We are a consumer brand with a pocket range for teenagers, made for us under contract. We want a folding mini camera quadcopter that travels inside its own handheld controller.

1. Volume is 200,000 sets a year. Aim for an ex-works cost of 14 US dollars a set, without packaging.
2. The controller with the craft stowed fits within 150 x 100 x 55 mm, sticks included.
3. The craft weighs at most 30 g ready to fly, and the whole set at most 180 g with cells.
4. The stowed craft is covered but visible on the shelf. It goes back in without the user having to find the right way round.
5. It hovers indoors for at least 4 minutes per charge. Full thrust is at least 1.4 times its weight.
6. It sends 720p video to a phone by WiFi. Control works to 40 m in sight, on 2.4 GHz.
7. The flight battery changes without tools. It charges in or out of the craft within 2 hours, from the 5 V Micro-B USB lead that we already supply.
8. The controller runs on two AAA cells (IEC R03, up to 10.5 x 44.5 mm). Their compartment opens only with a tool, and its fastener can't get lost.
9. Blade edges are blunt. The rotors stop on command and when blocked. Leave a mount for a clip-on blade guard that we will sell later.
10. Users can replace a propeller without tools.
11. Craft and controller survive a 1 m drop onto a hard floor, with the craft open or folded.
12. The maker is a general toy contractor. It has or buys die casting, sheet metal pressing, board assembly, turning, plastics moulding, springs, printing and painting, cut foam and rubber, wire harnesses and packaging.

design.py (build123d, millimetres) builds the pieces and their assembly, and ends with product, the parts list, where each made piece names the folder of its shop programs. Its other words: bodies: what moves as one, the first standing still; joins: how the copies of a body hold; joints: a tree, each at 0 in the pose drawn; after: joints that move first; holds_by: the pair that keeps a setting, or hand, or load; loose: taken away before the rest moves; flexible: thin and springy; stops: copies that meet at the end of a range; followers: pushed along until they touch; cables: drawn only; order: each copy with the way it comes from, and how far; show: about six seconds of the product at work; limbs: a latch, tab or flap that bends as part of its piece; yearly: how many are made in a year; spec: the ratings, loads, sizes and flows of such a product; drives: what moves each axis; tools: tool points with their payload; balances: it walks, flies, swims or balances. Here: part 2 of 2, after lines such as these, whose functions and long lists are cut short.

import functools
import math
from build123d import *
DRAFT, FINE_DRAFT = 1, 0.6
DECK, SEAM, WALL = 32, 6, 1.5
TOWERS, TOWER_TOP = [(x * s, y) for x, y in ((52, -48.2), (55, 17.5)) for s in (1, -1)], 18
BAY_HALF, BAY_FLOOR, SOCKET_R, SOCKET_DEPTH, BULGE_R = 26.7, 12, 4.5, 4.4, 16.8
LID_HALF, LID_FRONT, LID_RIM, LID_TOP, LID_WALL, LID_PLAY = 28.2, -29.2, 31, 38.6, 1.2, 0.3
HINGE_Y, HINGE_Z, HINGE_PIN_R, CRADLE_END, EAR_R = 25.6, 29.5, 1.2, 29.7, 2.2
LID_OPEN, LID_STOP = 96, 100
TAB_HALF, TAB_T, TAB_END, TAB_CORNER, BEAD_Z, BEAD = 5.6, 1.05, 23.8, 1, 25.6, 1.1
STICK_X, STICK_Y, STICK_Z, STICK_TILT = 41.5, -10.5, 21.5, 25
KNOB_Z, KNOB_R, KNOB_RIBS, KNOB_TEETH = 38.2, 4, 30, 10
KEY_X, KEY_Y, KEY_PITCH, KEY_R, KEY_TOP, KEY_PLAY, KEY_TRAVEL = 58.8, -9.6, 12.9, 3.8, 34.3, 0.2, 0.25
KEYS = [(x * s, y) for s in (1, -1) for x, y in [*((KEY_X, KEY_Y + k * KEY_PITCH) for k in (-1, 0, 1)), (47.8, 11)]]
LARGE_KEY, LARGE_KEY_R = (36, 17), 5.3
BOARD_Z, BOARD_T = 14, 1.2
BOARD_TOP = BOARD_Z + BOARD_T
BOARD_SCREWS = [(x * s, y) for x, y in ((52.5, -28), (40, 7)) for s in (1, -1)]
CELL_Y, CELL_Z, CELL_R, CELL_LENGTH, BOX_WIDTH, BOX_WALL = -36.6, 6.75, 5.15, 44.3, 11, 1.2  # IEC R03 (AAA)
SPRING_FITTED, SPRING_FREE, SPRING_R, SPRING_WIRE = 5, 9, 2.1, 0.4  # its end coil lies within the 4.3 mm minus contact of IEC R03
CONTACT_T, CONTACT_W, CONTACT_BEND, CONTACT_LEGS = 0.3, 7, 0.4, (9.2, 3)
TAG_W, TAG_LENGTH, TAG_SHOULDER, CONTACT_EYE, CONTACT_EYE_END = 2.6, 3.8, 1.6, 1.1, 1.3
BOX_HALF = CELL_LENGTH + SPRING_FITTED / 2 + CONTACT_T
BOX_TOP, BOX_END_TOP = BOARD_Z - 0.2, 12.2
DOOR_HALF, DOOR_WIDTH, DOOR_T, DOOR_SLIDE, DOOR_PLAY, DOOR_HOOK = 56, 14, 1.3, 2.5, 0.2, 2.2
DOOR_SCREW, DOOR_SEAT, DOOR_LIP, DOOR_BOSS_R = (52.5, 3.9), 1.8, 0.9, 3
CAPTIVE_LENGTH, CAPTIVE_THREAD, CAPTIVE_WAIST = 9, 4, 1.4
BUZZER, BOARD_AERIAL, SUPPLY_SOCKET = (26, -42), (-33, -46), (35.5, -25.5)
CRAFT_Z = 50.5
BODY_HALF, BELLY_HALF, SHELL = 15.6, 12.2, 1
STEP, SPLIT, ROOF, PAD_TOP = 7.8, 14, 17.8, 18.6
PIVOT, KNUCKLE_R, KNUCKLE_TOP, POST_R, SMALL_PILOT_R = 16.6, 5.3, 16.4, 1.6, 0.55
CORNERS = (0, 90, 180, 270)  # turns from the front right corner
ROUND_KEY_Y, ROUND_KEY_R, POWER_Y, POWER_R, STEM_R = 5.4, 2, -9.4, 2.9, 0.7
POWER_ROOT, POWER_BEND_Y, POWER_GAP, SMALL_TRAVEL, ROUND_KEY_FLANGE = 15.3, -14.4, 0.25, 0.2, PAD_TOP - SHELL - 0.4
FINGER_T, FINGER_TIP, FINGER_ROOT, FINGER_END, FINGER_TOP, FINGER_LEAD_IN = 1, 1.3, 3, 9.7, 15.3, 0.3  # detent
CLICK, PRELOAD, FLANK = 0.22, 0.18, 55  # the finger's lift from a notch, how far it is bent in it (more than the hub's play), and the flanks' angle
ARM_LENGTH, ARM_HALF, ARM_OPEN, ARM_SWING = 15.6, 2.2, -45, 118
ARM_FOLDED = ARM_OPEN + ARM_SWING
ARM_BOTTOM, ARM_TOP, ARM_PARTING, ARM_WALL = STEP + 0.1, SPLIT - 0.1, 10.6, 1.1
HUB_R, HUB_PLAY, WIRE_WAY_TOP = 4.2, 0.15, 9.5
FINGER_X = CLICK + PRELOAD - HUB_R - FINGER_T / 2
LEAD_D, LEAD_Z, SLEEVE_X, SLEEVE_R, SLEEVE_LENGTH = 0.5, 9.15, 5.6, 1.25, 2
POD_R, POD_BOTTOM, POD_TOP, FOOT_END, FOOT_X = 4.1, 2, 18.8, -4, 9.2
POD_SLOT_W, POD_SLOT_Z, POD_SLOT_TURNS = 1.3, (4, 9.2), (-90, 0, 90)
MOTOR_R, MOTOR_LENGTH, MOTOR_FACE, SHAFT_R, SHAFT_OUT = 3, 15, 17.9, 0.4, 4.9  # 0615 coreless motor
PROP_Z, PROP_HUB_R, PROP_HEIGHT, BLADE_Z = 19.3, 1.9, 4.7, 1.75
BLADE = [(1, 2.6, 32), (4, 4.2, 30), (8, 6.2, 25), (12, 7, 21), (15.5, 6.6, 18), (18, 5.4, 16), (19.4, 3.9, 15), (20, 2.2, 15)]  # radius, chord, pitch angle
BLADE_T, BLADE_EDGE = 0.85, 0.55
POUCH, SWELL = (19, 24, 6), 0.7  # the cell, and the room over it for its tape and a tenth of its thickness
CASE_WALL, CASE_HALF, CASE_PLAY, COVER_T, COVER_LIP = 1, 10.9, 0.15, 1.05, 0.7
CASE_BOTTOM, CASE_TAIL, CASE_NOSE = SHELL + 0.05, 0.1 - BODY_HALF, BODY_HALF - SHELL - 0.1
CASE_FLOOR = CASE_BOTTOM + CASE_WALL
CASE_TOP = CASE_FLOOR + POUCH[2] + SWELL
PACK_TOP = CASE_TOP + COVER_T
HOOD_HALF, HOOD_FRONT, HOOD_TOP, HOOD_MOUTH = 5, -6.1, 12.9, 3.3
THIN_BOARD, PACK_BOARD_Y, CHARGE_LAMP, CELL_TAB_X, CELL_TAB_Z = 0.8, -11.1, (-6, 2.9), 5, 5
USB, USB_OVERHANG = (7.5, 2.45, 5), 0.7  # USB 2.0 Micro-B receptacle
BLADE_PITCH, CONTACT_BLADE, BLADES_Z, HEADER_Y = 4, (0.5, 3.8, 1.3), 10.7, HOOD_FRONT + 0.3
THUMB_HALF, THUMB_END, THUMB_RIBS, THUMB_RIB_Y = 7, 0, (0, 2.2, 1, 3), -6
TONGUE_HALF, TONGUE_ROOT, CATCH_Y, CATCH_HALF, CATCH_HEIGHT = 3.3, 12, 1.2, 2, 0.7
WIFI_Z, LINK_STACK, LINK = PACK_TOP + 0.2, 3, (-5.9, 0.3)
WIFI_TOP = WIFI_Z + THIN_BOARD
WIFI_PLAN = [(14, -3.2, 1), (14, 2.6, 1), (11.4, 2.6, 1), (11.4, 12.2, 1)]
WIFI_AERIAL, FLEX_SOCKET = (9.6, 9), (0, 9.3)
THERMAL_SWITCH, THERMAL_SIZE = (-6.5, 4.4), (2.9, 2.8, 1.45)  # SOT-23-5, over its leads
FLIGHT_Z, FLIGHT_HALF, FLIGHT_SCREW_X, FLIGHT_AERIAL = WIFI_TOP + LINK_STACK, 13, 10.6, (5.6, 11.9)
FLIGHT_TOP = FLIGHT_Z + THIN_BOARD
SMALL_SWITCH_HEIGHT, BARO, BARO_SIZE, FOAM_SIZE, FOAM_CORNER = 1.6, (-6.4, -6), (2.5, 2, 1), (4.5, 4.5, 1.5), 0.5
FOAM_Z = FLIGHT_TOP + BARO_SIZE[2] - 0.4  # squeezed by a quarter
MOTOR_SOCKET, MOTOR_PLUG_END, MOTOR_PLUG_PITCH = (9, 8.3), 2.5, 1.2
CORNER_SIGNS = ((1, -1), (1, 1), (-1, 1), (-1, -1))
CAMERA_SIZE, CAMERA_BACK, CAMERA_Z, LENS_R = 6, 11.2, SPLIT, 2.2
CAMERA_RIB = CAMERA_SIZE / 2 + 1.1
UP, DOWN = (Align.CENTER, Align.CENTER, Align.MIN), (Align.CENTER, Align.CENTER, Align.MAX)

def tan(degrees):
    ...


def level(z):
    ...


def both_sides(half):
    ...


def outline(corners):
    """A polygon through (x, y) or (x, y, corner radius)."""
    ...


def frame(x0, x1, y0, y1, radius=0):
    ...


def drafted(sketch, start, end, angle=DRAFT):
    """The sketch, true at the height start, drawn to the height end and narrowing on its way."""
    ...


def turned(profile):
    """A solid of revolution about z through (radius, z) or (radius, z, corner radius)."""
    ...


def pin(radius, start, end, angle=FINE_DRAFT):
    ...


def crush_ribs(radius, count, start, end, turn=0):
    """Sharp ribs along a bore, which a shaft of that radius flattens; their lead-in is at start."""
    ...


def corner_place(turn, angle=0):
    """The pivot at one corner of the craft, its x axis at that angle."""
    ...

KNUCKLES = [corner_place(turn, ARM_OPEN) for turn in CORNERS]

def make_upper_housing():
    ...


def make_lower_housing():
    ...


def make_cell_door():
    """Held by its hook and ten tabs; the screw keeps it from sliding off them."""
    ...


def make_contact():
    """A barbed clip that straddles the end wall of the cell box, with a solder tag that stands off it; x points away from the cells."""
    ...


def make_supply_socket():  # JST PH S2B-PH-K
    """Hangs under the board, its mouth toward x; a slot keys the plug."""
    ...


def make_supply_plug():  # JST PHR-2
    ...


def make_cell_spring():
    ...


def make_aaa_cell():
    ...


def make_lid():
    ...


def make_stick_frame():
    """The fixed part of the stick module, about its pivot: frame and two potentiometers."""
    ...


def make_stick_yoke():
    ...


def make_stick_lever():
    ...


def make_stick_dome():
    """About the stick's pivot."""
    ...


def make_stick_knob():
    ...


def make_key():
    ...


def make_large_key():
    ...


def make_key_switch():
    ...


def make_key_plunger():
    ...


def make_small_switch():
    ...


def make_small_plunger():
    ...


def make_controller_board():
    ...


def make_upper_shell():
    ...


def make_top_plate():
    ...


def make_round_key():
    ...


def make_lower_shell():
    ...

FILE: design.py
# ---------------------------------------------------------------- flight battery

def case_plan(inset=0):
    return frame(inset - CASE_HALF, CASE_HALF - inset, CASE_TAIL + inset, CASE_NOSE - inset, 0 if inset else 0.9)


def case_room():
    return drafted(case_plan(CASE_WALL), CASE_TOP, CASE_FLOOR, FINE_DRAFT)


def make_battery_case():
    board_face = PACK_BOARD_Y - THIN_BOARD
    with BuildPart() as case:
        add(drafted(case_plan(), CASE_TOP, CASE_BOTTOM, FINE_DRAFT))
        add(case_room(), mode=Mode.SUBTRACT)
        # The opening for the charge socket, which holds the board's foot, and a notch in the tail for the charge lamp
        with BuildSketch(level(CASE_BOTTOM)):
            add(frame(-USB[0] / 2 - 0.1, USB[0] / 2 + 0.1, board_face - USB[1] - 0.1, board_face + 0.1))
        extrude(amount=CASE_WALL, mode=Mode.SUBTRACT)
        add(drafted(frame(CHARGE_LAMP[0] - 0.7, CHARGE_LAMP[0] + 0.7, CASE_TAIL - 1, CASE_TAIL + CASE_WALL + 0.3), CASE_BOTTOM, CHARGE_LAMP[1] + 0.7), mode=Mode.SUBTRACT)
        # Square ribs stand in the belly's window, for a thumb or nail to push the pack out by
        with Locations((0, THUMB_RIB_Y)):
            with GridLocations(*THUMB_RIBS):
                add(drafted(frame(1.5 - THUMB_HALF, THUMB_HALF - 1.5, -0.45, 0.45, 0.3), CASE_BOTTOM, 0.1))
        # The catch goes into the tongue's eye at 30 degrees, and leaves it at 55
        with BuildSketch(Plane.YZ):
            low, heel = CASE_BOTTOM - CATCH_HEIGHT, CATCH_Y + CATCH_HEIGHT / tan(55)
            add(outline([(CATCH_Y, CASE_BOTTOM), (heel, low), (heel + 0.6, low), (heel + 0.6 + CATCH_HEIGHT / tan(30), CASE_BOTTOM)]))
        extrude(amount=CATCH_HALF, both=True)
    return case.part


def hood_room():
    """The room for the board's tongue and the contact socket, whose shoulders bear behind the mouth."""
    half, shoulder = HOOD_HALF - CASE_WALL, HOOD_FRONT - CASE_WALL
    return drafted(outline(both_sides([(half, CASE_TAIL + CASE_WALL), (half, shoulder), (HOOD_MOUTH, shoulder), (HOOD_MOUTH, HOOD_FRONT + 0.05)])), CASE_TOP, HOOD_TOP - CASE_WALL, FINE_DRAFT)


def make_battery_cover():
    with BuildPart() as cover:
        add(drafted(case_plan(), CASE_TOP, PACK_TOP, FINE_DRAFT))
        chamfer(cover.faces().sort_by(Axis.Z)[-1].edges(), 0.3)
        add(drafted(frame(-HOOD_HALF, HOOD_HALF, CASE_TAIL, HOOD_FRONT), CASE_TOP, HOOD_TOP, FINE_DRAFT))
        add(hood_room(), mode=Mode.SUBTRACT)
        # The lip locates it in the case for welding, and two gaps in the lip take the board's upper corners
        with BuildSketch(level(CASE_TOP)):
            add(case_plan(CASE_WALL + 0.05))
            add(case_plan(2 * CASE_WALL + 0.05), mode=Mode.SUBTRACT)
            add(frame(-CASE_HALF, CASE_HALF, PACK_BOARD_Y - THIN_BOARD - 0.1, PACK_BOARD_Y + 0.1), mode=Mode.SUBTRACT)
            add(frame(-HOOD_HALF, HOOD_HALF, CASE_TAIL, PACK_BOARD_Y), mode=Mode.SUBTRACT)
        extrude(amount=-COVER_LIP)
        # Over the pouch the lip is cut back, which leaves the cell its room to swell; the ends of the two side lips locate on the nose wall
        add(drafted(frame(-POUCH[0] / 2, POUCH[0] / 2, PACK_BOARD_Y - THIN_BOARD, CASE_NOSE), CASE_TOP - COVER_LIP, CASE_TOP, 30), mode=Mode.SUBTRACT)
    return cover.part


def make_pack_board():
    """Stands across the tail of the case: its y is the craft's height, and its parts look to the tail."""
    half, tongue = CASE_HALF - CASE_WALL - 0.1, HOOD_HALF - CASE_WALL - 0.1
    with BuildPart() as board:
        with BuildSketch():
            add(outline(both_sides([(half, CASE_FLOOR), (half, CASE_TOP - 0.1), (tongue, CASE_TOP - 0.1, 0.5), (tongue, HOOD_TOP - CASE_WALL - 0.1)])))
        extrude(amount=THIN_BOARD)
    return board.part


def make_flight_cell():
    with BuildPart() as cell:
        Box(*POUCH, align=UP)
        fillet(cell.edges().filter_by(Axis.Y), 1.5)
    return cell.part


def make_charge_socket():  # USB 2.0 Micro-B, mouth 6.9 x 1.85
    """Its mouth is at z = 0, and the board lies at y = 0."""
    width, height, length = USB
    with BuildPart() as socket:
        add(drafted(frame(-width / 2, width / 2, -height, 0), 0, length, 0))
        add(drafted(outline(both_sides([(2.7, -0.3), (3.45, -1.05), (3.45, -2.15)])), 0, 3.5, 0), mode=Mode.SUBTRACT)
        add(drafted(frame(-2.5, 2.5, -1.85, -1.25), 0.8, 3.5, 0))
    return socket.part


def make_battery_socket():
    """On the pack: two sunk fork contacts behind funnels, with no latch. The funnels take 0.8 of offset, twice what the guides allow."""
    half, shoulder, (thick, long, high) = HOOD_HALF - CASE_WALL - 0.1, HOOD_FRONT - CASE_WALL - 0.05, CONTACT_BLADE
    with BuildPart() as socket:
        add(drafted(outline(both_sides([(half, PACK_BOARD_Y), (half, shoulder), (HOOD_MOUTH - 0.1, shoulder), (HOOD_MOUTH - 0.1, HOOD_FRONT)])), CASE_TOP + 0.05, HOOD_TOP - CASE_WALL - 0.05, 0))
        slot = [(thick / 2 + 0.8, 0), (thick / 2 + 0.2, 0.7), (thick / 2 + 0.2, 1.5), (thick / 2, 2), (thick / 2, 2.6), (thick / 2 + 0.2, 3.1), (thick / 2 + 0.2, long + 0.2)]
        with BuildSketch(level(BLADES_Z)):
            with GridLocations(BLADE_PITCH, 0, 2, 1):
                add(outline(both_sides([(x, HOOD_FRONT - depth) for x, depth in slot])))
        extrude(amount=high / 2 + 0.35, both=True, mode=Mode.SUBTRACT)
    return socket.part


def make_battery_plug():
    """Under the flight board: a header with two blades that point to the tail."""
    thick, long, high = CONTACT_BLADE
    with BuildPart() as plug:
        add(drafted(frame(-3.5, 3.5, HEADER_Y, HEADER_Y + 2), FLIGHT_Z, BLADES_Z - high / 2, 0))
        with GridLocations(BLADE_PITCH, 0, 2, 1):
            add(drafted(frame(-thick / 2, thick / 2, HEADER_Y - long, HEADER_Y), BLADES_Z - high / 2, BLADES_Z + high / 2, 0))
            add(drafted(frame(-0.8, 0.8, HEADER_Y + 2, HEADER_Y + 3.2), FLIGHT_Z, FLIGHT_Z - 0.3, 0))
        chamfer(plug.edges().filter_by(Axis.X).group_by(Axis.Y)[0], 0.3)
    return plug.part


# ---------------------------------------------------------------- camera, boards and their connectors

def make_link_socket():  # Hirose DF12, 10 ways, 3 mm stack
    with BuildPart() as socket:
        Box(4.6, 3.6, 0.7, align=DOWN)
        Box(3.2, 2.2, 2.2, align=DOWN)
        chamfer(socket.faces().sort_by(Axis.Z)[0].edges(), 0.3)
    return socket.part


def make_link_header():  # Hirose DF12, 10 ways, 3 mm stack
    with BuildPart() as header:
        Box(4.7, 3.8, LINK_STACK - 0.7, align=UP)
        with Locations((0, 0, 0.7)):
            Box(3.16, 2.16, LINK_STACK, align=UP, mode=Mode.SUBTRACT)
    return header.part


def motor_plug_plan(grow):
    """Its leads leave toward x; a shoulder on each side keys it."""
    side = [(-1.3, 1.6 + grow), (0.9, 1.6 + grow), (0.9, 1.3 + grow), (MOTOR_PLUG_END, 1.3 + grow)]
    return outline([*side, *((x, -y) for x, y in side[::-1])])


def make_motor_socket():  # Molex Pico-EZmate 78171-0002
    with BuildPart() as socket:
        add(drafted(frame(-2, MOTOR_PLUG_END, -2.1, 2.1), 0, -1.4, 0))
        add(drafted(motor_plug_plan(-0.02), -0.3, -1.4, 0), mode=Mode.SUBTRACT)
    return socket.part


def make_motor_plug():  # Molex Pico-EZmate 78172-0002
    with BuildPart() as plug:
        add(drafted(motor_plug_plan(0), -0.3, -1.55, 0))
        chamfer(plug.faces().sort_by(Axis.Z)[-1].edges(), 0.1)
    return plug.part


def make_camera():
    """Looks along z."""
    with BuildPart() as camera:
        Box(CAMERA_SIZE, CAMERA_SIZE, 2.4, align=UP)
        length = BODY_HALF - CAMERA_BACK
        add(turned([(0, 0), (LENS_R, 0), (LENS_R, length, 0.2), (1.4, length), (0.7, length - 0.4), (0, length - 0.4)]))
    return camera.part


def make_flight_board():
    corner, notch = FLIGHT_HALF - 2.2, CAMERA_RIB + 0.3
    with BuildPart() as board:
        with BuildSketch():
            add(outline(both_sides([(corner, -FLIGHT_HALF), (FLIGHT_HALF, -corner), (FLIGHT_HALF, corner), (corner, FLIGHT_HALF), (notch, FLIGHT_HALF), (notch, CAMERA_BACK - 0.2, 0.6)])))
            with GridLocations(2 * FLIGHT_SCREW_X, 0, 2, 1):
                Circle(0.8, mode=Mode.SUBTRACT)
        extrude(amount=THIN_BOARD)
    return board.part


def make_wifi_board():
    with BuildPart() as board:
        with BuildSketch():
            add(outline(both_sides(WIFI_PLAN)))
        extrude(amount=THIN_BOARD)
    return board.part


def make_barometer():
    with BuildPart() as sensor:
        Box(*BARO_SIZE, align=UP)
    return sensor.part


def make_thermal_switch():
    with BuildPart() as switch:
        Box(*THERMAL_SIZE, align=UP)
    return switch.part


def make_sensor_foam():
    with BuildPart() as foam:
        with BuildSketch():
            RectangleRounded(*FOAM_SIZE[:2], FOAM_CORNER)
        extrude(amount=FOAM_SIZE[2])
    return foam.part


# ---------------------------------------------------------------- arms and rotors

def barrel(radius, bottom, top, corner=0):
    """A round body that is drafted both ways from the arm's parting."""
    lean = tan(FINE_DRAFT)
    return turned([(0, bottom), (radius - (ARM_PARTING - bottom) * lean, bottom), (radius, ARM_PARTING), (radius - (top - ARM_PARTING) * lean, top, corner), (0, top)])


def motor_seat():
    """Bore for a 6 mm can, pressed in from below up to the claws; four crush ribs carry the grip down through the drafted part."""
    grip, lean = MOTOR_R - 0.02, tan(FINE_DRAFT)
    with BuildPart() as seat:
        add(turned([(0, FOOT_END), (grip + (MOTOR_FACE - 4 - FOOT_END) * lean, FOOT_END), (grip, MOTOR_FACE - 4), (grip, MOTOR_FACE), (0, MOTOR_FACE)]))
        add(crush_ribs(MOTOR_R, 4, MOTOR_FACE - MOTOR_LENGTH - 0.3, MOTOR_FACE - 2.6, 45), mode=Mode.SUBTRACT)
    return seat.part


def wire_channel():
    half = ARM_HALF - ARM_WALL
    return drafted(frame(HUB_R - 0.2, ARM_LENGTH - POD_R, -half, half), ARM_BOTTOM, ARM_TOP - ARM_WALL, FINE_DRAFT)


def pod_slot():
    """One cooling slot, cut along x from the pod's axis."""
    with BuildSketch(Plane.YZ) as slot:
        add(frame(-POD_SLOT_W / 2, POD_SLOT_W / 2, *POD_SLOT_Z))
    return slot.sketch


def sector(inner, outer, start, end):
    with BuildSketch() as shape:
        Circle(outer)
        Circle(inner, mode=Mode.SUBTRACT)
        fan = [(2 * outer * math.cos(a), 2 * outer * math.sin(a)) for a in (math.radians(start + (end - start) * k / 4) for k in range(5))]
        add(outline([(0, 0), *fan]), mode=Mode.INTERSECT)
    return shape.sketch


def make_arm():
    """About its pivot, pointing along x; the body lies on its +y side when it is folded."""
    notches = (180 - ARM_SWING, 180)
    with BuildPart() as arm:
        add(barrel(HUB_R, ARM_BOTTOM, ARM_TOP))
        for end in (ARM_BOTTOM, ARM_TOP):
            add(drafted(frame(0, ARM_LENGTH, -ARM_HALF, ARM_HALF), ARM_PARTING, end, FINE_DRAFT))
        add(wire_channel(), mode=Mode.SUBTRACT)
        # Pod and foot: the foot's sole curves up into the pod's outer wall
        with BuildPart():
            with Locations((ARM_LENGTH, 0)):
                add(barrel(POD_R, FOOT_END, POD_TOP, 1))
            add(drafted(frame(FOOT_X, ARM_LENGTH - 2, -ARM_HALF + 0.3, 0.1, 0.4), ARM_TOP - 0.5, FOOT_END, FINE_DRAFT))
            add(drafted(frame(FOOT_X - 1, ARM_LENGTH + 5, -0.02, 5), POD_BOTTOM, FOOT_END, -FINE_DRAFT), mode=Mode.SUBTRACT)
            with BuildSketch(Plane.XZ):
                add(outline([(FOOT_X, FOOT_END + 1.8), (FOOT_X + 0.6, FOOT_END, 1.2), (FOOT_X + 3.6, FOOT_END + 0.6, 3), (ARM_LENGTH + 0.4, POD_BOTTOM), (ARM_LENGTH + 5, POD_BOTTOM),
                             (ARM_LENGTH + 5, FOOT_END - 1), (FOOT_X, FOOT_END - 1)]))
            extrude(amount=5, both=True, mode=Mode.SUBTRACT)
        # Pad and rails for a blade guard
        add(drafted(frame(ARM_LENGTH + 2, ARM_LENGTH + POD_R + 0.5, -2.2, 2.2), ARM_PARTING + 1, ARM_PARTING + 3.6, DRAFT))
        add(drafted(frame(ARM_LENGTH + 2, ARM_LENGTH + POD_R + 0.5, -2.2, 2.2), ARM_PARTING + 1, ARM_PARTING, 0))
        for s in (1, -1):
            add(drafted(frame(ARM_LENGTH + 3, ARM_LENGTH + POD_R + 1, s * 1.3, s * 2.3, 0.3), ARM_PARTING, ARM_PARTING + 3.3, DRAFT))
        with Locations((ARM_LENGTH, 0)):
            add(motor_seat(), mode=Mode.SUBTRACT)
            add(pin(2.3, POD_TOP, MOTOR_FACE, 0), mode=Mode.SUBTRACT)
            with PolarLocations(0, 4, 45):
                add(drafted(frame(0, POD_R + 1, -1.2, 1.2), POD_TOP, MOTOR_FACE - 2.5, DRAFT), mode=Mode.SUBTRACT)
        for turn in POD_SLOT_TURNS:
            extrude(Pos(ARM_LENGTH, 0) * Rot(0, 0, turn) * pod_slot(), amount=POD_R + 0.2, mode=Mode.SUBTRACT)
        # Hub: bore, wire way, and the band with its two notches for the detent
        add(turned([(0, ARM_BOTTOM), (POST_R + 0.05, ARM_BOTTOM), (POST_R + 0.11, ARM_TOP - 0.3), (POST_R + 0.4, ARM_TOP), (0, ARM_TOP)]), mode=Mode.SUBTRACT)
        add(drafted(sector(2.6, HUB_R + 1.2, -8, notches[1] + 20), ARM_BOTTOM, WIRE_WAY_TOP, 0), mode=Mode.SUBTRACT)
        floor = HUB_R - CLICK - PRELOAD
        add(drafted(sector(floor - 0.15, HUB_R + 0.3, notches[0] - 24, notches[1] + 24), ARM_TOP, ARM_PARTING + 0.1, 0), mode=Mode.SUBTRACT)
        half = (FINGER_TIP - FINGER_T) / 2 + FINGER_T / 2 * tan(FLANK / 2) - PRELOAD / tan(FLANK)
        for angle in notches:
            with PolarLocations(0, 1, angle):
                add(drafted(outline([(floor, -half), (floor + 0.8, -half - 0.8 / tan(FLANK)), (floor + 0.8, half + 0.8 / tan(FLANK)), (floor, half)]), WIRE_WAY_TOP, ARM_PARTING + 0.1, 0), mode=Mode.SUBTRACT)
    return arm.part


def make_lead_sleeve():
    with BuildPart() as sleeve:
        with BuildSketch():
            Circle(SLEEVE_R)
            Circle(LEAD_D, mode=Mode.SUBTRACT)
        extrude(amount=SLEEVE_LENGTH)
    return sleeve.part


def make_motor():
    with BuildPart() as motor:
        add(turned([(0, -MOTOR_LENGTH), (MOTOR_R, -MOTOR_LENGTH, 0.2), (MOTOR_R, 0, 0.3), (1.1, 0), (1.1, 0.6), (SHAFT_R + 0.02, 0.6), (SHAFT_R + 0.02, 2 - MOTOR_LENGTH), (0, 2 - MOTOR_LENGTH)]))
    return motor.part


def make_motor_shaft():
    with BuildPart() as shaft:
        add(turned([(0, 2.05 - MOTOR_LENGTH), (SHAFT_R, 2.05 - MOTOR_LENGTH), (SHAFT_R, SHAFT_OUT, 0.1), (0, SHAFT_OUT)]))
    return shaft.part


def blade_section(chord, angle, hand):
    """A cambered section with blunt edges; its leading edge is the high one."""
    y, z = hand * chord / 2 * math.cos(math.radians(angle)), chord / 2 * math.sin(math.radians(angle))
    crown = min(BLADE_T - BLADE_EDGE, chord * 0.08) + chord * 0.02
    with BuildSketch() as section:
        with BuildLine():
            ThreePointArc((-y, BLADE_EDGE / 2 - z), (0, BLADE_EDGE / 2 + crown), (y, BLADE_EDGE / 2 + z))
            Line((y, BLADE_EDGE / 2 + z), (y, z - BLADE_EDGE / 2))
            ThreePointArc((y, z - BLADE_EDGE / 2), (0, chord * 0.02 - BLADE_EDGE / 2), (-y, -z - BLADE_EDGE / 2))
            Line((-y, -z - BLADE_EDGE / 2), (-y, BLADE_EDGE / 2 - z))
        make_face()
    return section.sketch


def propeller(hand):
    """hand 1 lifts when it turns anticlockwise from above, -1 clockwise."""
    with BuildPart() as prop:
        for radius, chord, angle in BLADE:
            with BuildSketch(Plane((radius, 0, BLADE_Z), x_dir=(0, 1, 0), z_dir=(1, 0, 0))):
                add(blade_section(chord, angle, hand))
        blade = loft()
        add(blade.rotate(Axis.Z, 180))
        add(turned([(0, 0), (PROP_HUB_R - 0.3, 0), (PROP_HUB_R, BLADE_Z), (PROP_HUB_R - 0.04, PROP_HEIGHT, PROP_HUB_R - 0.45), (0, PROP_HEIGHT)]))
        # The bore is just tight on the motor's 0.8 mm shaft, and three flats in it are 0.1 tight
        with BuildSketch():
            Circle(SHAFT_R - 0.01)
            RegularPolygon(SHAFT_R - 0.05, 3, major_radius=False, mode=Mode.INTERSECT)
        extrude(amount=PROP_HEIGHT, mode=Mode.SUBTRACT)
        add(pin(SHAFT_R + 0.2, 0, 0.4, 35), mode=Mode.SUBTRACT)
    return prop.part


def make_propeller_a():
    return propeller(1)


def make_propeller_b():
    return propeller(-1)


def tapping_screw(d, length):
    head, high = round(1.9 * d, 1), 0.83 * d
    with BuildPart() as screw:
        add(turned([(0, -length), (0.1 * d, -length), (d / 2, 0.8 * d - length), (d / 2, 0), (head / 2, 0), (head / 2, high, 0.35 * d), (0, high)]))
        with BuildSketch(level(high)):
            Rectangle(d, 0.22 * d)
            Rectangle(0.22 * d, d)
        extrude(amount=-high / 2, mode=Mode.SUBTRACT)
    return screw.part


def make_door_screw():
    with BuildPart() as screw:
        add(tapping_screw(2, CAPTIVE_LENGTH))
        add(turned([(CAPTIVE_WAIST / 2, 0), (1.5, 0), (1.5, CAPTIVE_THREAD - CAPTIVE_LENGTH), (CAPTIVE_WAIST / 2, CAPTIVE_THREAD - CAPTIVE_LENGTH)]), mode=Mode.SUBTRACT)
    return screw.part


# ---------------------------------------------------------------- places

CRAFT = Pos(0, 0, CRAFT_Z)
ARMS = [CRAFT * corner_place(turn, ARM_FOLDED) for turn in CORNERS]
MOTORS = [arm * Pos(ARM_LENGTH, 0, MOTOR_FACE) for arm in ARMS]
PROPS = [Pos(motor.position) * Pos(0, 0, PROP_Z - MOTOR_FACE) * Rot(0, 0, turn + 90) for motor, turn in zip(MOTORS, CORNERS)]
STICKS = [Pos(STICK_X, STICK_Y, STICK_Z), Pos(-STICK_X, STICK_Y, STICK_Z) * Rot(0, 0, -90)]
SWITCHES = [Pos(x, y, BOARD_TOP) for x, y in (*KEYS, LARGE_KEY)]
SMALL_SWITCHES = [CRAFT * Pos(0, y, FLIGHT_TOP) for y in (POWER_Y, ROUND_KEY_Y)]
CONTACTS = [Pos(s * BOX_HALF, CELL_Y, BOX_END_TOP) * Rot(0, 0, turn) for s, turn in ((1, 0), (-1, 180))]
SPRING_X = CONTACT_T - BOX_HALF
LID = Pos(0, HINGE_Y, HINGE_Z) * Rot(-LID_OPEN, 0, 0) * Pos(0, -HINGE_Y, -HINGE_Z)
SUPPLY = Pos(*SUPPLY_SOCKET, BOARD_Z)
MOTOR_SOCKETS = [CRAFT * Pos(sx * MOTOR_SOCKET[0], sy * MOTOR_SOCKET[1], FLIGHT_Z) * Rot(0, 0, 90 - 90 * sx) for sx, sy in CORNER_SIGNS]
POUCH_Y = CASE_NOSE - CASE_WALL - 0.2 - POUCH[1] / 2
ALONG_X, FROM_BELOW = Rot(0, 90, 0), Rot(180, 0, 0)

if __name__ == "__main__":
    arm, motor, shaft, prop_a, prop_b = make_arm(), make_motor(), make_motor_shaft(), make_propeller_a(), make_propeller_b()
    stick_frame, yoke, lever, dome, knob = make_stick_frame(), make_stick_yoke(), make_stick_lever(), make_stick_dome(), make_stick_knob()
    key, key_switch, key_plunger, small_switch, small_plunger = make_key(), make_key_switch(), make_key_plunger(), make_small_switch(), make_small_plunger()
    contact, aaa_cell, sleeve, motor_socket, motor_plug = make_contact(), make_aaa_cell(), make_lead_sleeve(), make_motor_socket(), make_motor_plug()
    housing_screw, board_screw, pivot_screw, flight_screw = tapping_screw(2, 8), tapping_screw(2, 6), tapping_screw(1.4, 5), tapping_screw(1.4, 3.5)
    assembly = Compound(children=[
        Location() * make_upper_housing(),  # Upper housing-1
        Location() * make_lower_housing(),  # Lower housing-1
        *[Pos(x, y, TOWER_TOP - WALL) * FROM_BELOW * housing_screw for x, y in TOWERS],  # Housing screw
        Pos(0, 0, BOARD_Z) * make_controller_board(),  # Controller board-1
        *[Pos(x, y, BOARD_Z) * FROM_BELOW * board_screw for x, y in BOARD_SCREWS],  # Board screw
        *[place * stick_frame for place in STICKS],  # Stick frame
        *[place * yoke for place in STICKS],  # Stick yoke
        *[place * lever for place in STICKS],  # Stick lever
        *[place * dome for place in STICKS],  # Stick dome
        *[place * Pos(0, 0, KNOB_Z - STICK_Z) * knob for place in STICKS],  # Stick knob
        *[place * key_switch for place in SWITCHES],  # Key switch
        *[place * key_plunger for place in SWITCHES],  # Key plunger
        *[Pos(x, y) * key for x, y in KEYS],  # Key
        Pos(*LARGE_KEY) * make_large_key(),  # Large key-1
        *[place * contact for place in CONTACTS],  # Cell contact
        SUPPLY * make_supply_socket(),  # Supply socket-1
        SUPPLY * make_supply_plug(),  # Supply plug-1
        Pos(SPRING_X, CELL_Y, CELL_Z) * ALONG_X * make_cell_spring(),  # Cell spring-1
        *[Pos(SPRING_X + SPRING_FITTED + k * CELL_LENGTH, CELL_Y, CELL_Z) * ALONG_X * aaa_cell for k in (0, 1)],  # AAA cell
        Pos(0, CELL_Y) * make_cell_door(),  # Cell door-1
        Pos(0, CELL_Y) * Pos(*DOOR_SCREW, DOOR_SEAT) * FROM_BELOW * make_door_screw(),  # Door screw-1
        LID * make_lid(),  # Lid-1
        CRAFT * make_upper_shell(),  # Upper shell-1
        CRAFT * make_top_plate(),  # Top plate-1
        CRAFT * Pos(0, ROUND_KEY_Y) * make_round_key(),  # Round key-1
        CRAFT * make_lower_shell(),  # Lower shell-1
        *[place * Pos(0, 0, STEP - SHELL) * FROM_BELOW * pivot_screw for place in ARMS],  # Pivot screw
        CRAFT * Pos(0, 0, FLIGHT_Z) * make_flight_board(),  # Flight board-1
        *[CRAFT * Pos(s * FLIGHT_SCREW_X, 0, FLIGHT_Z) * FROM_BELOW * flight_screw for s in (1, -1)],  # Flight screw
        *[place * small_switch for place in SMALL_SWITCHES],  # Craft switch
        *[place * small_plunger for place in SMALL_SWITCHES],  # Craft plunger

        CRAFT * Pos(*BARO, FLIGHT_TOP) * make_barometer(),  # Barometer-1
        CRAFT * Pos(*BARO, FOAM_Z) * make_sensor_foam(),  # Sensor foam-1
        CRAFT * make_battery_plug(),  # Battery plug-1
        *[place * motor_socket for place in MOTOR_SOCKETS],  # Motor socket
        *[place * motor_plug for place in MOTOR_SOCKETS],  # Motor plug
        CRAFT * Pos(*LINK, FLIGHT_Z) * make_link_socket(),  # Link socket-1
        CRAFT * Pos(*LINK, WIFI_TOP) * make_link_header(),  # Link header-1
        CRAFT * Pos(0, 0, WIFI_Z) * make_wifi_board(),  # WiFi board-1
        CRAFT * Pos(*THERMAL_SWITCH, WIFI_TOP) * make_thermal_switch(),  # Thermal switch-1
        CRAFT * Pos(0, CAMERA_BACK, CAMERA_Z) * Rot(-90, 0, 0) * make_camera(),  # Camera-1
        CRAFT * make_battery_case(),  # Battery case-1
        CRAFT * make_battery_cover(),  # Battery cover-1
        CRAFT * Pos(0, POUCH_Y, CASE_FLOOR) * make_flight_cell(),  # Flight cell-1
        CRAFT * Pos(0, PACK_BOARD_Y) * Rot(90, 0, 0) * make_pack_board(),  # Pack board-1
        CRAFT * make_battery_socket(),  # Battery socket-1
        CRAFT * Pos(0, PACK_BOARD_Y - THIN_BOARD, CASE_FLOOR - USB_OVERHANG) * make_charge_socket(),  # Charge socket-1
        *[place * arm for place in ARMS],  # Arm
        *[place * Pos(SLEEVE_X, 0, LEAD_Z) * ALONG_X * sleeve for place in ARMS],  # Lead sleeve
        *[place * motor for place in MOTORS[0::2]],  # Motor
        *[place * shaft for place in MOTORS[0::2]],  # Motor shaft
        *[place * motor for place in MOTORS[1::2]],  # Reverse motor
        *[place * shaft for place in MOTORS[1::2]],  # Reverse motor shaft
        *[place * prop_b for place in PROPS[0::2]],  # Propeller B
        *[place * prop_a for place in PROPS[1::2]],  # Propeller A
    ])


# ---------------------------------------------------------------- product

def point(place, x=0, y=0, z=0):
    return [round(v, 3) for v in (place * Pos(x, y, z)).position]


def way(place, x, y, z):
    return [round(v, 4) for v in (place * Pos(x, y, z)).position - place.position]


def copies(name, count):
    return [f"{name}-{k + 1}" for k in range(count)]


def moulded(name, finish, material="ABS"):
    return {name: {"folder": name.lower().replace(" ", "_"), "material": material, "finish": finish}}


def cable(d, finish, *stations):
    """Stations are (body, place, point, direction), the last two in that place's coordinates."""
    return {"d": d, "finish": finish, "through": [[body, point(place, *at), way(place, *heading)] for body, place, at, heading in stations]}


def motor_lead(k, n):
    """From terminal n of the can, up beside the foot, through the sleeve and round the hub to the plug; a loop beside the battery gives the 6 mm that opening the arm takes.
    Pin 1 of every plug is plus: it comes from terminal 0 of a clockwise motor, and from terminal 1 of a reverse one."""
    arm, place, across, (sx, sy), pole = f"arm {k + 1}", ARMS[k], LEAD_D / 2 - LEAD_D * n, CORNER_SIGNS[k], (n + k) % 2
    x, turn, z = 13.3 + across, 5.8, FLIGHT_Z - 1.1
    loop = [((13.6, 13.2, LEAD_Z), (-0.6, -1, 0)), ((x - 0.3, 10.6, LEAD_Z - 0.3), NEAR), ((x, turn, LEAD_Z - 0.3), NEAR), ((x + 0.2, turn - 1.9, LEAD_Z + 1.6), ABOVE), ((x + 0.3, turn, z), FAR)]
    return cable(LEAD_D, (("red", "blue"), ("white", "black"))[k % 2][pole] + " plastic",
                 (arm, place, (ARM_LENGTH - 1.4 + 0.6 * n, 0.7, MOTOR_FACE - MOTOR_LENGTH), BELOW), (arm, place, (ARM_LENGTH - 3.2, 0.7, 1.2 - 0.6 * n), LEFT),
                 *((arm, place, (ARM_LENGTH - 5 - 0.6 * n, 0.7, z), ABOVE) for z in (3, LEAD_Z - 2.4)),
                 *((arm, place, (x, across, LEAD_Z), LEFT) for x in (SLEEVE_X + SLEEVE_LENGTH, SLEEVE_X)),
                 *(("craft", CRAFT, *((sx * x, sy * y, z) for x, y, z in station)) for station in loop),
                 ("craft", MOTOR_SOCKETS[k], (MOTOR_PLUG_END, MOTOR_PLUG_PITCH * (0.5 - pole), -0.95), LEFT))


def lead(d, finish, body, place, *stations):
    """A cable that stays on one body; stations are (point, direction)."""
    return cable(d, finish, *((body, place, at, heading) for at, heading in stations))


def supply_lead(s, finish):
    """From a contact's tag round a loop to the plug, long enough to plug it in with the housings side by side."""
    tag, z = BOX_HALF + WALL + TAG_LENGTH - CONTACT_EYE_END, BOX_END_TOP - CONTACT_LEGS[1] + CONTACT_T
    _, y, end_z = point(SUPPLY, 0, s, -2.4)
    if s > 0:
        run = [((tag + 2, CELL_Y - 1, z + 1.6), RIGHT), ((tag + 8, CELL_Y + 4, z + 1.6), FAR)]
    else:
        run = [((-tag, CELL_Y + 3, z + 2), FAR), ((4 - tag, CELL_Y + 8.3, z), RIGHT), ((-30, CELL_Y + 8.3, 4.6), RIGHT), ((tag - 8, CELL_Y + 8.3, 4.6), RIGHT), ((tag + 8, CELL_Y + 18, z - 2), FAR)]
    return lead(1, finish, "controller", HERE, ((s * tag, CELL_Y, z), ABOVE), *run, ((tag + 8, 4, z + s - 1), FAR), ((tag + 4, 8, z + s - 1), LEFT), ((tag, 4, z + s - 1), NEAR),
                ((tag + 1 - s, y + 5, z + s), NEAR), ((SUPPLY_SOCKET[0] + 8.25, y, end_z), LEFT))


def detent(k):
    """The finger of the upper shell that the hub of arm k bends aside between its two notches."""
    knuckle, half = KNUCKLES[k - 1], 1.2
    x, y, _ = point(knuckle, FINGER_X)
    return {"name": f"detent {k}", "of": "Upper shell-1", "box": [[x - half, y - half, FINGER_END - 0.1], [x + half, y + half, FINGER_TOP]],
            "at": point(CRAFT * knuckle, FINGER_X, 0, FINGER_TOP), "axis": way(knuckle, *FAR), "range": [0, 5.2]}


DARK, GLOSS, HERE = "#3c3c3e plastic", "#161618 plastic", Location()
BELOW, ABOVE, LEFT, RIGHT, NEAR, FAR = [0, 0, -1], [0, 0, 1], [-1, 0, 0], [1, 0, 0], [0, -1, 0], [0, 1, 0]
POLES = ((1, "red plastic"), (-1, "black plastic"))
PROP_NAMES = ["Propeller B-1", "Propeller A-1", "Propeller B-2", "Propeller A-2"]
MOTOR_NAMES, SHAFT_NAMES = ([f"Motor{part}-1", f"Reverse motor{part}-1", f"Motor{part}-2", f"Reverse motor{part}-2"] for part in ("", " shaft"))
KEY_NAMES = [*copies("Key", len(KEYS)), "Large key-1"]
FOUR, SIDES, CRAFT_KEYS = (1, 2, 3, 4), ((1, "right"), (2, "left")), ((1, "power plunger"), (2, "round key"))
STOWED, CLEAR = BAY_FLOOR - CRAFT_Z, 44
MOTOR, REVERSE_MOTOR = (f"coreless DC motor 0615 {hand}, 3.7 V, 0.9 A at 0.6 mN m, 45000 rpm unloaded, 0.8 mm shaft"
                        for hand in ("CW (red lead plus, blue minus)", "CCW (white lead plus, black minus)"))
BLADES, LINK_WAYS = "2 poles, 4 mm pitch, 8 A, no latch, 5000 matings", "Hirose DF12, 10 ways, 0.5 mm pitch, 3 mm stack"
MODULE = "joystick module 16 x 16, two 10k potentiometers, spring centred"
SWITCH, SMALL_SWITCH = "tactile switch 6 x 6 x 13, 12 V 50 mA", "tactile switch 3 x 2.5 x 1.6, 12 V 50 mA"
OPEN_ARMS, FOLDED_ARMS = ({f"arm {k}": angle for k in FOUR} for angle in (-ARM_SWING, 0))

product = {
    "name": "Folding mini camera quadcopter with stowage controller",
    "yearly": 200000,
    "pieces": {
        **moulded("Upper housing", DARK), **moulded("Lower housing", DARK), **moulded("Cell door", DARK), **moulded("Lid", "#38383a clear", "PC"),
        **moulded("Stick dome", GLOSS), **moulded("Stick knob", GLOSS), **moulded("Key", GLOSS), **moulded("Large key", "clear", "PC"),
        **moulded("Upper shell", DARK), **moulded("Top plate", "#77777a paint"), **moulded("Round key", "#77777a plastic"), **moulded("Lower shell", DARK),
        **moulded("Battery case", DARK), **moulded("Battery cover", DARK), **moulded("Arm", "#2e2e30 plastic"),
        **moulded("Propeller A", "#525254 plastic", "PP"), **moulded("Propeller B", "#525254 plastic", "PP"),
        "Controller board": {"folder": "controller_board", "material": "FR4", "finish": "green"},
        "Flight board": {"folder": "flight_board", "material": "FR4", "finish": "green"},
        "WiFi board": {"folder": "wifi_board", "material": "FR4", "finish": "green"},
        "Pack board": {"folder": "pack_board", "material": "FR4", "finish": "green"},
        "Cell contact": {"folder": "cell_contact", "material": "brass C260", "finish": "nickel", "flexible": True},
        "Cell spring": {"folder": "cell_spring", "material": "spring steel", "finish": "nickel"},
        "Sensor foam": {"folder": "sensor_foam", "material": "foam", "finish": "black foam"},
        "Housing screw": {"bought": "TAPPING 2x8"}, "Board screw": {"bought": "TAPPING 2x6"},
        "Door screw": {"bought": "captive pan-head tapping screw 2 x 9, thread 4 long on a 1.4 waist", "material": "steel", "finish": "zinc steel", "grams": 0.25,
                       "threads": [{"male": True, "d": 2, "pitch": -0.6, "from": [0, 0, CAPTIVE_THREAD - CAPTIVE_LENGTH], "to": [0, 0, -CAPTIVE_LENGTH]}]},
        "Pivot screw": {"bought": "TAPPING 1.4x5"}, "Flight screw": {"bought": "TAPPING 1.4x3.5"}, "AAA cell": {"bought": "CELL AAA", "grams": 11.5},
        "Stick frame": {"bought": MODULE, "material": "steel", "finish": "zinc steel", "grams": 3.4},
        "Stick yoke": {"bought": MODULE, "material": "acetal (POM)", "finish": "white plastic", "grams": 0.2},
        "Stick lever": {"bought": MODULE, "material": "acetal (POM)", "finish": "black plastic", "grams": 0.3},
        "Key switch": {"bought": SWITCH, "material": "PA6", "finish": "black plastic", "grams": 0.25},
        "Key plunger": {"bought": SWITCH, "material": "PA6", "finish": "black plastic", "grams": 0.1},
        "Craft switch": {"bought": SMALL_SWITCH, "material": "PA6", "finish": "zinc steel", "grams": 0.02},
        "Craft plunger": {"bought": SMALL_SWITCH, "material": "PA6", "finish": "black plastic", "grams": 0.003},
        "Motor": {"bought": MOTOR, "material": "steel", "finish": "nickel", "grams": 1.63},
        "Motor shaft": {"bought": MOTOR, "material": "steel", "finish": "stainless steel", "grams": 0.07},
        "Reverse motor": {"bought": REVERSE_MOTOR, "material": "steel", "finish": "nickel", "grams": 1.63},
        "Reverse motor shaft": {"bought": REVERSE_MOTOR, "material": "steel", "finish": "stainless steel", "grams": 0.07},
        "Flight cell": {"bought": "lithium polymer cell 601924, 3.7 V 220 mAh 30C, with solder tabs", "material": "aluminium", "finish": "aluminium", "grams": 6},
        "Battery socket": {"bought": f"battery blade socket, {BLADES}", "material": "PA6", "finish": "black plastic", "grams": 0.2},
        "Battery plug": {"bought": f"battery blade plug, {BLADES}", "material": "PA6", "finish": "black plastic", "grams": 0.15},
        "Charge socket": {"bought": "USB Micro-B socket, surface mount, without flange, 5 V 1.8 A", "material": "stainless steel 304", "finish": "nickel", "grams": 0.2},
        "Motor socket": {"bought": "wire-to-board socket Molex Pico-EZmate 78171-0002, 2 pins, keyed, 2.5 A", "material": "PA6", "finish": "black plastic", "grams": 0.03},
        "Motor plug": {"bought": "wire-to-board plug Molex Pico-EZmate 78172-0002, 2 pins, keyed, 2.5 A", "material": "PA6", "finish": "white plastic", "grams": 0.02},
        "Link socket": {"bought": f"board-to-board socket {LINK_WAYS}", "material": "PA6", "finish": "white plastic", "grams": 0.04},
        "Link header": {"bought": f"board-to-board header {LINK_WAYS}", "material": "PA6", "finish": "white plastic", "grams": 0.04},
        "Supply socket": {"bought": "wire-to-board socket JST S2B-PH-K, 2 pins, keyed, 2 A", "material": "PA6", "finish": "white plastic", "grams": 0.15},
        "Supply plug": {"bought": "wire-to-board plug JST PHR-2, 2 pins, keyed, 2 A", "material": "PA6", "finish": "white plastic", "grams": 0.1},
        "Lead sleeve": {"bought": "silicone sleeve 1 x 2.5, 2 long", "material": "silicone", "finish": "black rubber", "grams": 0.01},
        "Barometer": {"bought": "pressure sensor BMP280, 3 V", "material": "steel", "finish": "nickel", "grams": 0.01},
        "Thermal switch": {"bought": "thermal switch MAX6501, SOT-23-5, 2.7 to 5.5 V, open drain, trip point chosen by test", "material": "PA6", "finish": "black plastic", "grams": 0.02},
        "Camera": {"bought": "camera module 6 x 6, 720p with JPEG encoder, fixed focus, 2.8 V, with 25-way flex", "material": "PC", "finish": "black plastic", "grams": 0.3},
    },
    "bodies": {
        "controller": ["Upper housing-1"],
        "lid": ["Lid-1"],
        **{f"{side} yoke": [f"Stick yoke-{k}"] for k, side in SIDES},
        **{f"{side} stick": [f"Stick lever-{k}", f"Stick dome-{k}", f"Stick knob-{k}"] for k, side in SIDES},
        **{f"key {k + 1}": [name, f"Key plunger-{k + 1}"] for k, name in enumerate(KEY_NAMES)},
        "craft": ["Lower shell-1", "Upper shell-1", "Top plate-1", *copies("Pivot screw", 4), "Flight board-1", *copies("Flight screw", 2), *copies("Craft switch", 2),
                  "Barometer-1", "Sensor foam-1", "Battery plug-1", *copies("Motor socket", 4), *copies("Motor plug", 4), "Link socket-1", "Link header-1", "WiFi board-1", "Thermal switch-1", "Camera-1",
                  "Battery case-1", "Battery cover-1", "Flight cell-1", "Pack board-1", "Battery socket-1", "Charge socket-1"],
        "power plunger": ["Craft plunger-1"],
        "round key": ["Round key-1", "Craft plunger-2"],
        **{f"arm {k}": [f"Arm-{k}", MOTOR_NAMES[k - 1], f"Lead sleeve-{k}"] for k in FOUR},
        **{f"rotor {k}": [SHAFT_NAMES[k - 1], PROP_NAMES[k - 1]] for k in FOUR},
    },
    "joins": [
        *[[f"Stick frame-{k}", "Controller board-1", "solder"] for k, _ in SIDES],
        *[[f"Stick dome-{k}", f"Stick {other}-{k}", how] for k, _ in SIDES for other, how in (("lever", "press"), ("knob", "glue"))],
        *[[name, "Controller board-1", "solder"] for name in (*copies("Key switch", len(SWITCHES)), "Supply socket-1")],
        *[[name, f"Key plunger-{k + 1}", "rests"] for k, name in enumerate(KEY_NAMES)],
        *[[name, "Lower housing-1", "press"] for name in copies("Cell contact", 2)],
        ["Cell spring-1", "Cell contact-2", "solder"],
        ["Lid-1", "Upper housing-1", "snap"],
        ["Top plate-1", "Upper shell-1", "glue"],
        ["Round key-1", "Craft plunger-2", "rests"],
        *[[name, "Flight board-1", "solder"] for name in (*copies("Craft switch", 2), *copies("Motor socket", 4), "Battery plug-1", "Link socket-1", "Barometer-1")],
        *[[name, "WiFi board-1", "solder"] for name in ("Link header-1", "Thermal switch-1")],
        *[[name, "Pack board-1", "solder"] for name in ("Battery socket-1", "Charge socket-1")],
        # Plugs are held by their spring contacts and friction locks
        ["Supply plug-1", "Supply socket-1", "press"],
        ["Link header-1", "Link socket-1", "press"],
        *[[f"Motor plug-{k}", f"Motor socket-{k}", "press"] for k in FOUR],
        ["Sensor foam-1", "Upper shell-1", "glue"],  # by its own adhesive face
        ["Camera-1", "Upper shell-1", "glue"],
        ["Flight cell-1", "Battery case-1", "glue"],  # by double-sided tape
        ["Battery cover-1", "Battery case-1", "weld"],  # ultrasonic; drawn with its energy director melted down
        ["Battery case-1", "Lower shell-1", "snap"],
        *[[name, f"Arm-{k}", "press"] for k in FOUR for name in (MOTOR_NAMES[k - 1], f"Lead sleeve-{k}")],
        *[[PROP_NAMES[k - 1], SHAFT_NAMES[k - 1], "press"] for k in FOUR],
    ],
    "joints": [
        # Nothing guides or carries the craft above the bay: a hand lifts it out, and it flies free in all six ways
        {"name": "lift", "type": "slide", "on": "controller", "moves": "craft", "at": [0, 0, CRAFT_Z], "axis": ABOVE, "range": [STOWED, CLEAR], "loose": True},
        {"name": "lid", "type": "hinge", "on": "controller", "moves": "lid", "at": [0, HINGE_Y, HINGE_Z], "axis": LEFT, "range": [-LID_OPEN, LID_STOP - LID_OPEN],
         "after": {"lift": STOWED}, "holds_by": "posed"},
        *[{"name": f"arm {k}", "type": "hinge", "on": "craft", "moves": f"arm {k}", "at": point(ARMS[k - 1], z=ARM_PARTING), "axis": ABOVE, "range": [-ARM_SWING, 0],
           "after": {"lift": CLEAR, f"rotor {k}": 90}, "holds_by": ["Upper shell-1", f"Arm-{k}"]} for k in FOUR],
        *[{"name": f"rotor {k}", "type": "hinge", "on": f"arm {k}", "moves": f"rotor {k}", "at": point(MOTORS[k - 1]), "axis": BELOW if k % 2 else ABOVE,
           "after": {"lift": CLEAR, **OPEN_ARMS}} for k in FOUR],
        *[{"name": f"{side} {part}", "type": "hinge", "on": on, "moves": f"{side} {part}", "at": point(STICKS[k - 1]), "axis": way(STICKS[k - 1], *axis), "range": [-STICK_TILT, STICK_TILT],
           "holds_by": [f"Stick {fixed}-{k}", f"Stick {moving}-{k}"]} for k, side in SIDES
          for part, on, axis, fixed, moving in (("yoke", "controller", (1, 0, 0), "frame", "yoke"), ("stick", f"{side} yoke", (0, 1, 0), "yoke", "lever"))],
        *[{"name": f"key {k + 1}", "type": "slide", "on": "controller", "moves": f"key {k + 1}", "at": point(place, z=3.5), "axis": BELOW, "range": [0, KEY_TRAVEL],
           "holds_by": [f"Key switch-{k + 1}", f"Key plunger-{k + 1}"]} for k, place in enumerate(SWITCHES)],
        *[{"name": name, "type": "slide", "on": "craft", "moves": name, "at": point(SMALL_SWITCHES[k - 1], z=1.1), "axis": BELOW, "range": [0, SMALL_TRAVEL],
           "holds_by": [f"Craft switch-{k}", f"Craft plunger-{k}"]} for k, name in CRAFT_KEYS],
    ],
    "stops": [
        {"joint": "lift", "at": STOWED, "between": ["Lower shell-1", "Upper housing-1"]},
        *[{"joint": "lid", "at": end, "between": ["Lid-1", "Upper housing-1"]} for end in (-LID_OPEN, LID_STOP - LID_OPEN)],
        *[{"joint": f"arm {k}", "at": end, "between": [f"Arm-{k}", "Lower shell-1"]} for k in FOUR for end in (-ARM_SWING, 0)],
        *[{"joint": f"{side} {part}", "at": end, "between": [f"Stick lever-{k}", f"Stick frame-{k}"]} for k, side in SIDES for part in ("yoke", "stick") for end in (-STICK_TILT, STICK_TILT)],
        *[{"joint": f"key {k}", "at": end, "between": [f"Key plunger-{k}", f"Key switch-{k}"]} for k in range(1, len(SWITCHES) + 1) for end in (0, KEY_TRAVEL)],
        *[{"joint": name, "at": end, "between": [f"Craft plunger-{k}", f"Craft switch-{k}"]} for k, name in CRAFT_KEYS for end in (0, SMALL_TRAVEL)],
    ],
    "limbs": [
        {"name": "latch", "of": "Lid-1", "box": [[-TAB_HALF - 1, LID_FRONT - 2, TAB_END - 1], [TAB_HALF + 1, LID_FRONT + 3, LID_RIM - 0.05]],
         "at": point(LID, 0, LID_FRONT + LID_WALL / 2, LID_RIM), "axis": RIGHT, "range": [0, 9]},
        {"name": "power key", "of": "Upper shell-1", "box": [[-POWER_R - 0.02, POWER_BEND_Y, SPLIT], [POWER_R + 0.02, POWER_Y + POWER_R + 0.02, PAD_TOP + 1]],
         "at": point(CRAFT, 0, POWER_BEND_Y, PAD_TOP - 1.1), "axis": LEFT, "range": [0, round(math.degrees((POWER_GAP + SMALL_TRAVEL) / (POWER_Y + STEM_R - POWER_BEND_Y)), 1)]},
        *[detent(k) for k in FOUR],
    ],
    "followers": [
        {"joint": "latch", "between": ["latch", "Upper housing-1"], "toward": -1},
        {"joint": "power plunger", "between": ["Craft plunger-1", "power key"], "toward": -1},
        *[{"joint": f"detent {k}", "between": [f"detent {k}", f"Arm-{k}"], "toward": -1} for k in FOUR],
    ],
    # Under these blades a motor hovers at 0.35 to 0.45 mN m (0.6 to 0.7 A); on 3.7 V at full throttle it settles at 27800 rpm, 0.7 mN m and 1.03 A.
    "drives": [{"joint": f"rotor {k}", "by": [MOTOR_NAMES[k - 1], SHAFT_NAMES[k - 1]], "rated": 0.00045, "peak": 0.0007, "speed": 167000, "brake": False} for k in FOUR],
    "balances": True,
    "tools": [{"on": "Camera-1", "at": point(CRAFT, 0, BODY_HALF, CAMERA_Z), "payload_kg": 0}],
    # Battery. The cell, 3.7 V, 6.6 A at most, has its two tabs on the pack board. That carries the protection, which cuts at 9 A, and a charger
    #   with a thermistor, which gives 0.2 A from any 5 V USB lead; the socket lies in the belly's window, so the pack charges in the craft or out of it.
    # Craft rails. VBAT: from the pack through two blades and a shunt to the flight board's planes, 4.5 A at full throttle.
    #   VSW: VBAT behind the power key's latch, 0.4 A. +3V0: regulator on the flight board, 30 mA, for controller, gyro, barometer and radio.
    #   +3V3: boost converter (3.6 V) and regulator on the WiFi board, 500 mA from a cell down to 2.8 V; +2V8 and +1V2: regulators behind it, 20 and 30 mA.
    #   The board-to-board connector carries VSW, the serial line, and the line by which the controller chip shuts the video off when the craft stands idle.
    #   The thermal switch runs on VSW and, when hot, pulls down the enable pin of the +3V3 regulator. The controller chip's line reaches that pin
    #   through a resistor, so it can't override the switch.
    # Motors 1 to 4: 1.03 A each (2.7 A blocked), a low-side transistor with a flyback diode, two leads and a keyed plug each; no brakes, no encoders.
    #   Motors 1 and 3 turn clockwise, 2 and 4 anticlockwise. The controller chip reads the shunt and ramps the throttle to stay under 5.5 A; it cuts all four
    #   when a rotor is blocked, or the power key or the stop key of the radio link is pressed. Camera: flat flex to the socket on the WiFi board.
    # Controller rails. VBAT: two AAA cells, 1.8 to 3.2 V, 80 mA, a lead from each contact to one keyed plug. +3V3: boost converter behind
    #   the large key's latch, 40 mA; sticks, keys and lamp sit on the board.
    "cables": [
        *[motor_lead(k, n) for k in range(4) for n in (0, 1)],
        *[lead(0.2, "nickel", "craft", CRAFT, ((-s * CELL_TAB_X, POUCH_Y - POUCH[1] / 2, CELL_TAB_Z), NEAR), ((-s * CELL_TAB_X, PACK_BOARD_Y, CELL_TAB_Z), NEAR)) for s, _ in POLES],
        lead(0.15, "#b8741a plastic", "craft", CRAFT, ((0, CAMERA_BACK, WIFI_TOP + 1.5), NEAR), ((0, FLEX_SOCKET[1] - 2.2, WIFI_TOP + 1.5), NEAR),
             ((0, FLEX_SOCKET[1] - 2.7, WIFI_TOP + 1), BELOW), ((0, FLEX_SOCKET[1] - 2.2, WIFI_TOP + 0.5), FAR)),
        # Three quarter-wave wire aerials, each soldered at one end and free at the other
        lead(0.4, "white plastic", "craft", CRAFT, ((*FLIGHT_AERIAL, FLIGHT_TOP), ABOVE), ((FLIGHT_AERIAL[0] + 1.5, FLIGHT_AERIAL[1], FLIGHT_TOP + 1.4), RIGHT),
             *(((x, y, FLIGHT_TOP + 1.4), heading) for x, y, heading in ((8.6, FLIGHT_AERIAL[1], RIGHT), (12.6, 8, NEAR), (12.6, -8, NEAR), (9.6, -11.6, LEFT)))),
        lead(0.4, "grey plastic", "craft", CRAFT, ((*WIFI_AERIAL, WIFI_TOP), ABOVE),
             *(((x, y, WIFI_TOP + 1.2), heading) for x, y, heading in ((WIFI_AERIAL[0], WIFI_AERIAL[1] - 1.2, NEAR), (11, 3, NEAR), (11, -11, NEAR), (8.4, -13.6, LEFT), (6, -13.6, LEFT)))),
        lead(0.8, "white plastic", "controller", HERE, ((*BOARD_AERIAL, BOARD_TOP), ABOVE), ((BOARD_AERIAL[0] + 4, BOARD_AERIAL[1], BOARD_TOP + 4), RIGHT), ((BOARD_AERIAL[0] + 28, BOARD_AERIAL[1], BOARD_TOP + 4), RIGHT)),
        *[supply_lead(*pole) for pole in POLES],
    ],
    # The mass is an estimate: 24 g of craft, 90 g of controller, 23 g of cells.
    "spec": {"grams": 137, "volts": 3.7},
    "order": [
        {"put": ["Upper housing-1"]},
        # The housing lies on its face until it is closed
        {"put": KEY_NAMES, "from": BELOW, "travel": 32},
        {"group": "controls", "steps": [
            {"put": ["Controller board-1"]},
            {"put": ["Supply socket-1"], "from": BELOW, "travel": 6},
            *[{"put": [f"Stick frame-{k}", f"Stick yoke-{k}", f"Stick lever-{k}"], "from": ABOVE, "travel": 10} for k, _ in SIDES],
            *[{"put": [f"Key switch-{k + 1}", f"Key plunger-{k + 1}"], "from": ABOVE, "travel": 22} for k in range(len(SWITCHES))],
            {"put": copies("Stick dome", 2), "from": ABOVE, "travel": 10},
            {"put": copies("Stick knob", 2), "from": ABOVE, "travel": 6}]},
        {"put": ["@controls"], "from": BELOW, "travel": 45},
        {"put": copies("Board screw", 4), "from": BELOW, "travel": 16},
        # The leads are soldered to the contacts' tags on the bench, before the contacts go into the housing
        {"put": ["Supply plug-1"], "path": [[6, 0, 0], [0, 0, -10]]},
        {"group": "base", "steps": [
            {"put": ["Lower housing-1"]},
            {"put": ["Cell contact-1"], "from": ABOVE, "travel": 16},
            {"group": "minus", "steps": [{"put": ["Cell contact-2"]}, {"put": ["Cell spring-1"], "from": RIGHT, "travel": 5}]},
            {"put": ["@minus"], "from": ABOVE, "travel": 16}]},
        {"put": ["@base"], "from": BELOW, "travel": 15},
        {"put": copies("Housing screw", 4), "from": BELOW, "travel": 26},
        *[{"put": [name], "from": BELOW, "travel": 14} for name in copies("AAA cell", 2)],
        {"put": ["Cell door-1"], "path": [[DOOR_SLIDE, 0, 0], [0, 0, -8]]},
        {"put": ["Door screw-1"], "from": BELOW, "travel": 12},
        {"put": ["Lid-1"], "from": ABOVE, "travel": 25},
        {"group": "craft", "steps": [
            {"put": ["Upper shell-1"]},
            {"put": ["Top plate-1"], "from": ABOVE, "travel": 5},
            *[{"put": [name], "from": BELOW, "travel": 12} for name in ("Round key-1", "Sensor foam-1")],
            {"group": "flight board", "steps": [
                {"put": ["Flight board-1"]},
                *[{"put": [f"Craft switch-{k}", f"Craft plunger-{k}"], "from": ABOVE, "travel": 4} for k in (1, 2)],
                {"put": ["Battery plug-1", "Link socket-1", *copies("Motor socket", 4)], "from": BELOW, "travel": 5},
                {"put": ["Barometer-1"], "from": ABOVE, "travel": 4}]},
            {"put": ["@flight board"], "from": BELOW, "travel": 10},
            {"put": copies("Flight screw", 2), "from": BELOW, "travel": 10},
            *[step for k in FOUR for step in (
                {"group": f"arm {k}", "steps": [{"put": [f"Arm-{k}"]}, {"put": [MOTOR_NAMES[k - 1], SHAFT_NAMES[k - 1]], "from": BELOW, "travel": 28},
                                                {"put": [f"Lead sleeve-{k}"], "from": BELOW, "travel": 16}]},
                {"put": [f"@arm {k}"], "from": BELOW, "travel": 16})],
            {"put": copies("Motor plug", 4), "from": BELOW, "travel": 8},
            # The camera's flex is plugged into the WiFi board first; no lead runs to the lower shell
            {"put": ["Camera-1"], "from": BELOW, "travel": 12},
            {"group": "video", "steps": [{"put": ["WiFi board-1"]}, {"put": ["Link header-1", "Thermal switch-1"], "from": ABOVE, "travel": 4}]},
            {"put": ["@video"], "from": BELOW, "travel": 10},
            {"put": ["Lower shell-1"], "from": BELOW, "travel": 20},
            {"put": copies("Pivot screw", 4), "from": BELOW, "travel": 17},
            {"put": PROP_NAMES, "from": ABOVE, "travel": 6}]},
        {"put": ["@craft"], "from": ABOVE, "travel": CLEAR},
        {"group": "battery", "steps": [
            {"put": ["Battery case-1"]},
            {"group": "pack board", "steps": [{"put": ["Pack board-1"]}, {"put": ["Charge socket-1"], "from": NEAR, "travel": 4}, {"put": ["Battery socket-1"], "from": FAR, "travel": 4}]},
            # The cell's tabs are soldered to the board before both go into the case
            {"group": "cell", "steps": [{"put": ["Flight cell-1"]}, {"put": ["@pack board"], "from": NEAR, "travel": 8}]},
            {"put": ["@cell"], "from": ABOVE, "travel": 12},
            {"put": ["Battery cover-1"], "from": ABOVE, "travel": 6}]},
        # Arm 4, which lies across the tail when folded, is swung open for this step
        {"put": ["@battery"], "from": NEAR, "travel": 42},
    ],
    "show": [
        {"move": {"lift": CLEAR}, "seconds": 0.7},
        {"move": OPEN_ARMS, "seconds": 0.8},
        {"move": {**{f"rotor {k}": 1440 for k in FOUR}, "left stick": 18, "right yoke": -18}, "seconds": 1.3, "steady": True},
        {"move": {**{f"rotor {k}": 2880 for k in FOUR}, "left stick": 0, "right yoke": 0}, "seconds": 1.3, "steady": True},
        {"move": FOLDED_ARMS, "seconds": 0.8},
        {"move": {"lift": STOWED}, "seconds": 1},
        {"move": {"lid": -LID_OPEN}, "seconds": 0.8},
    ],
}
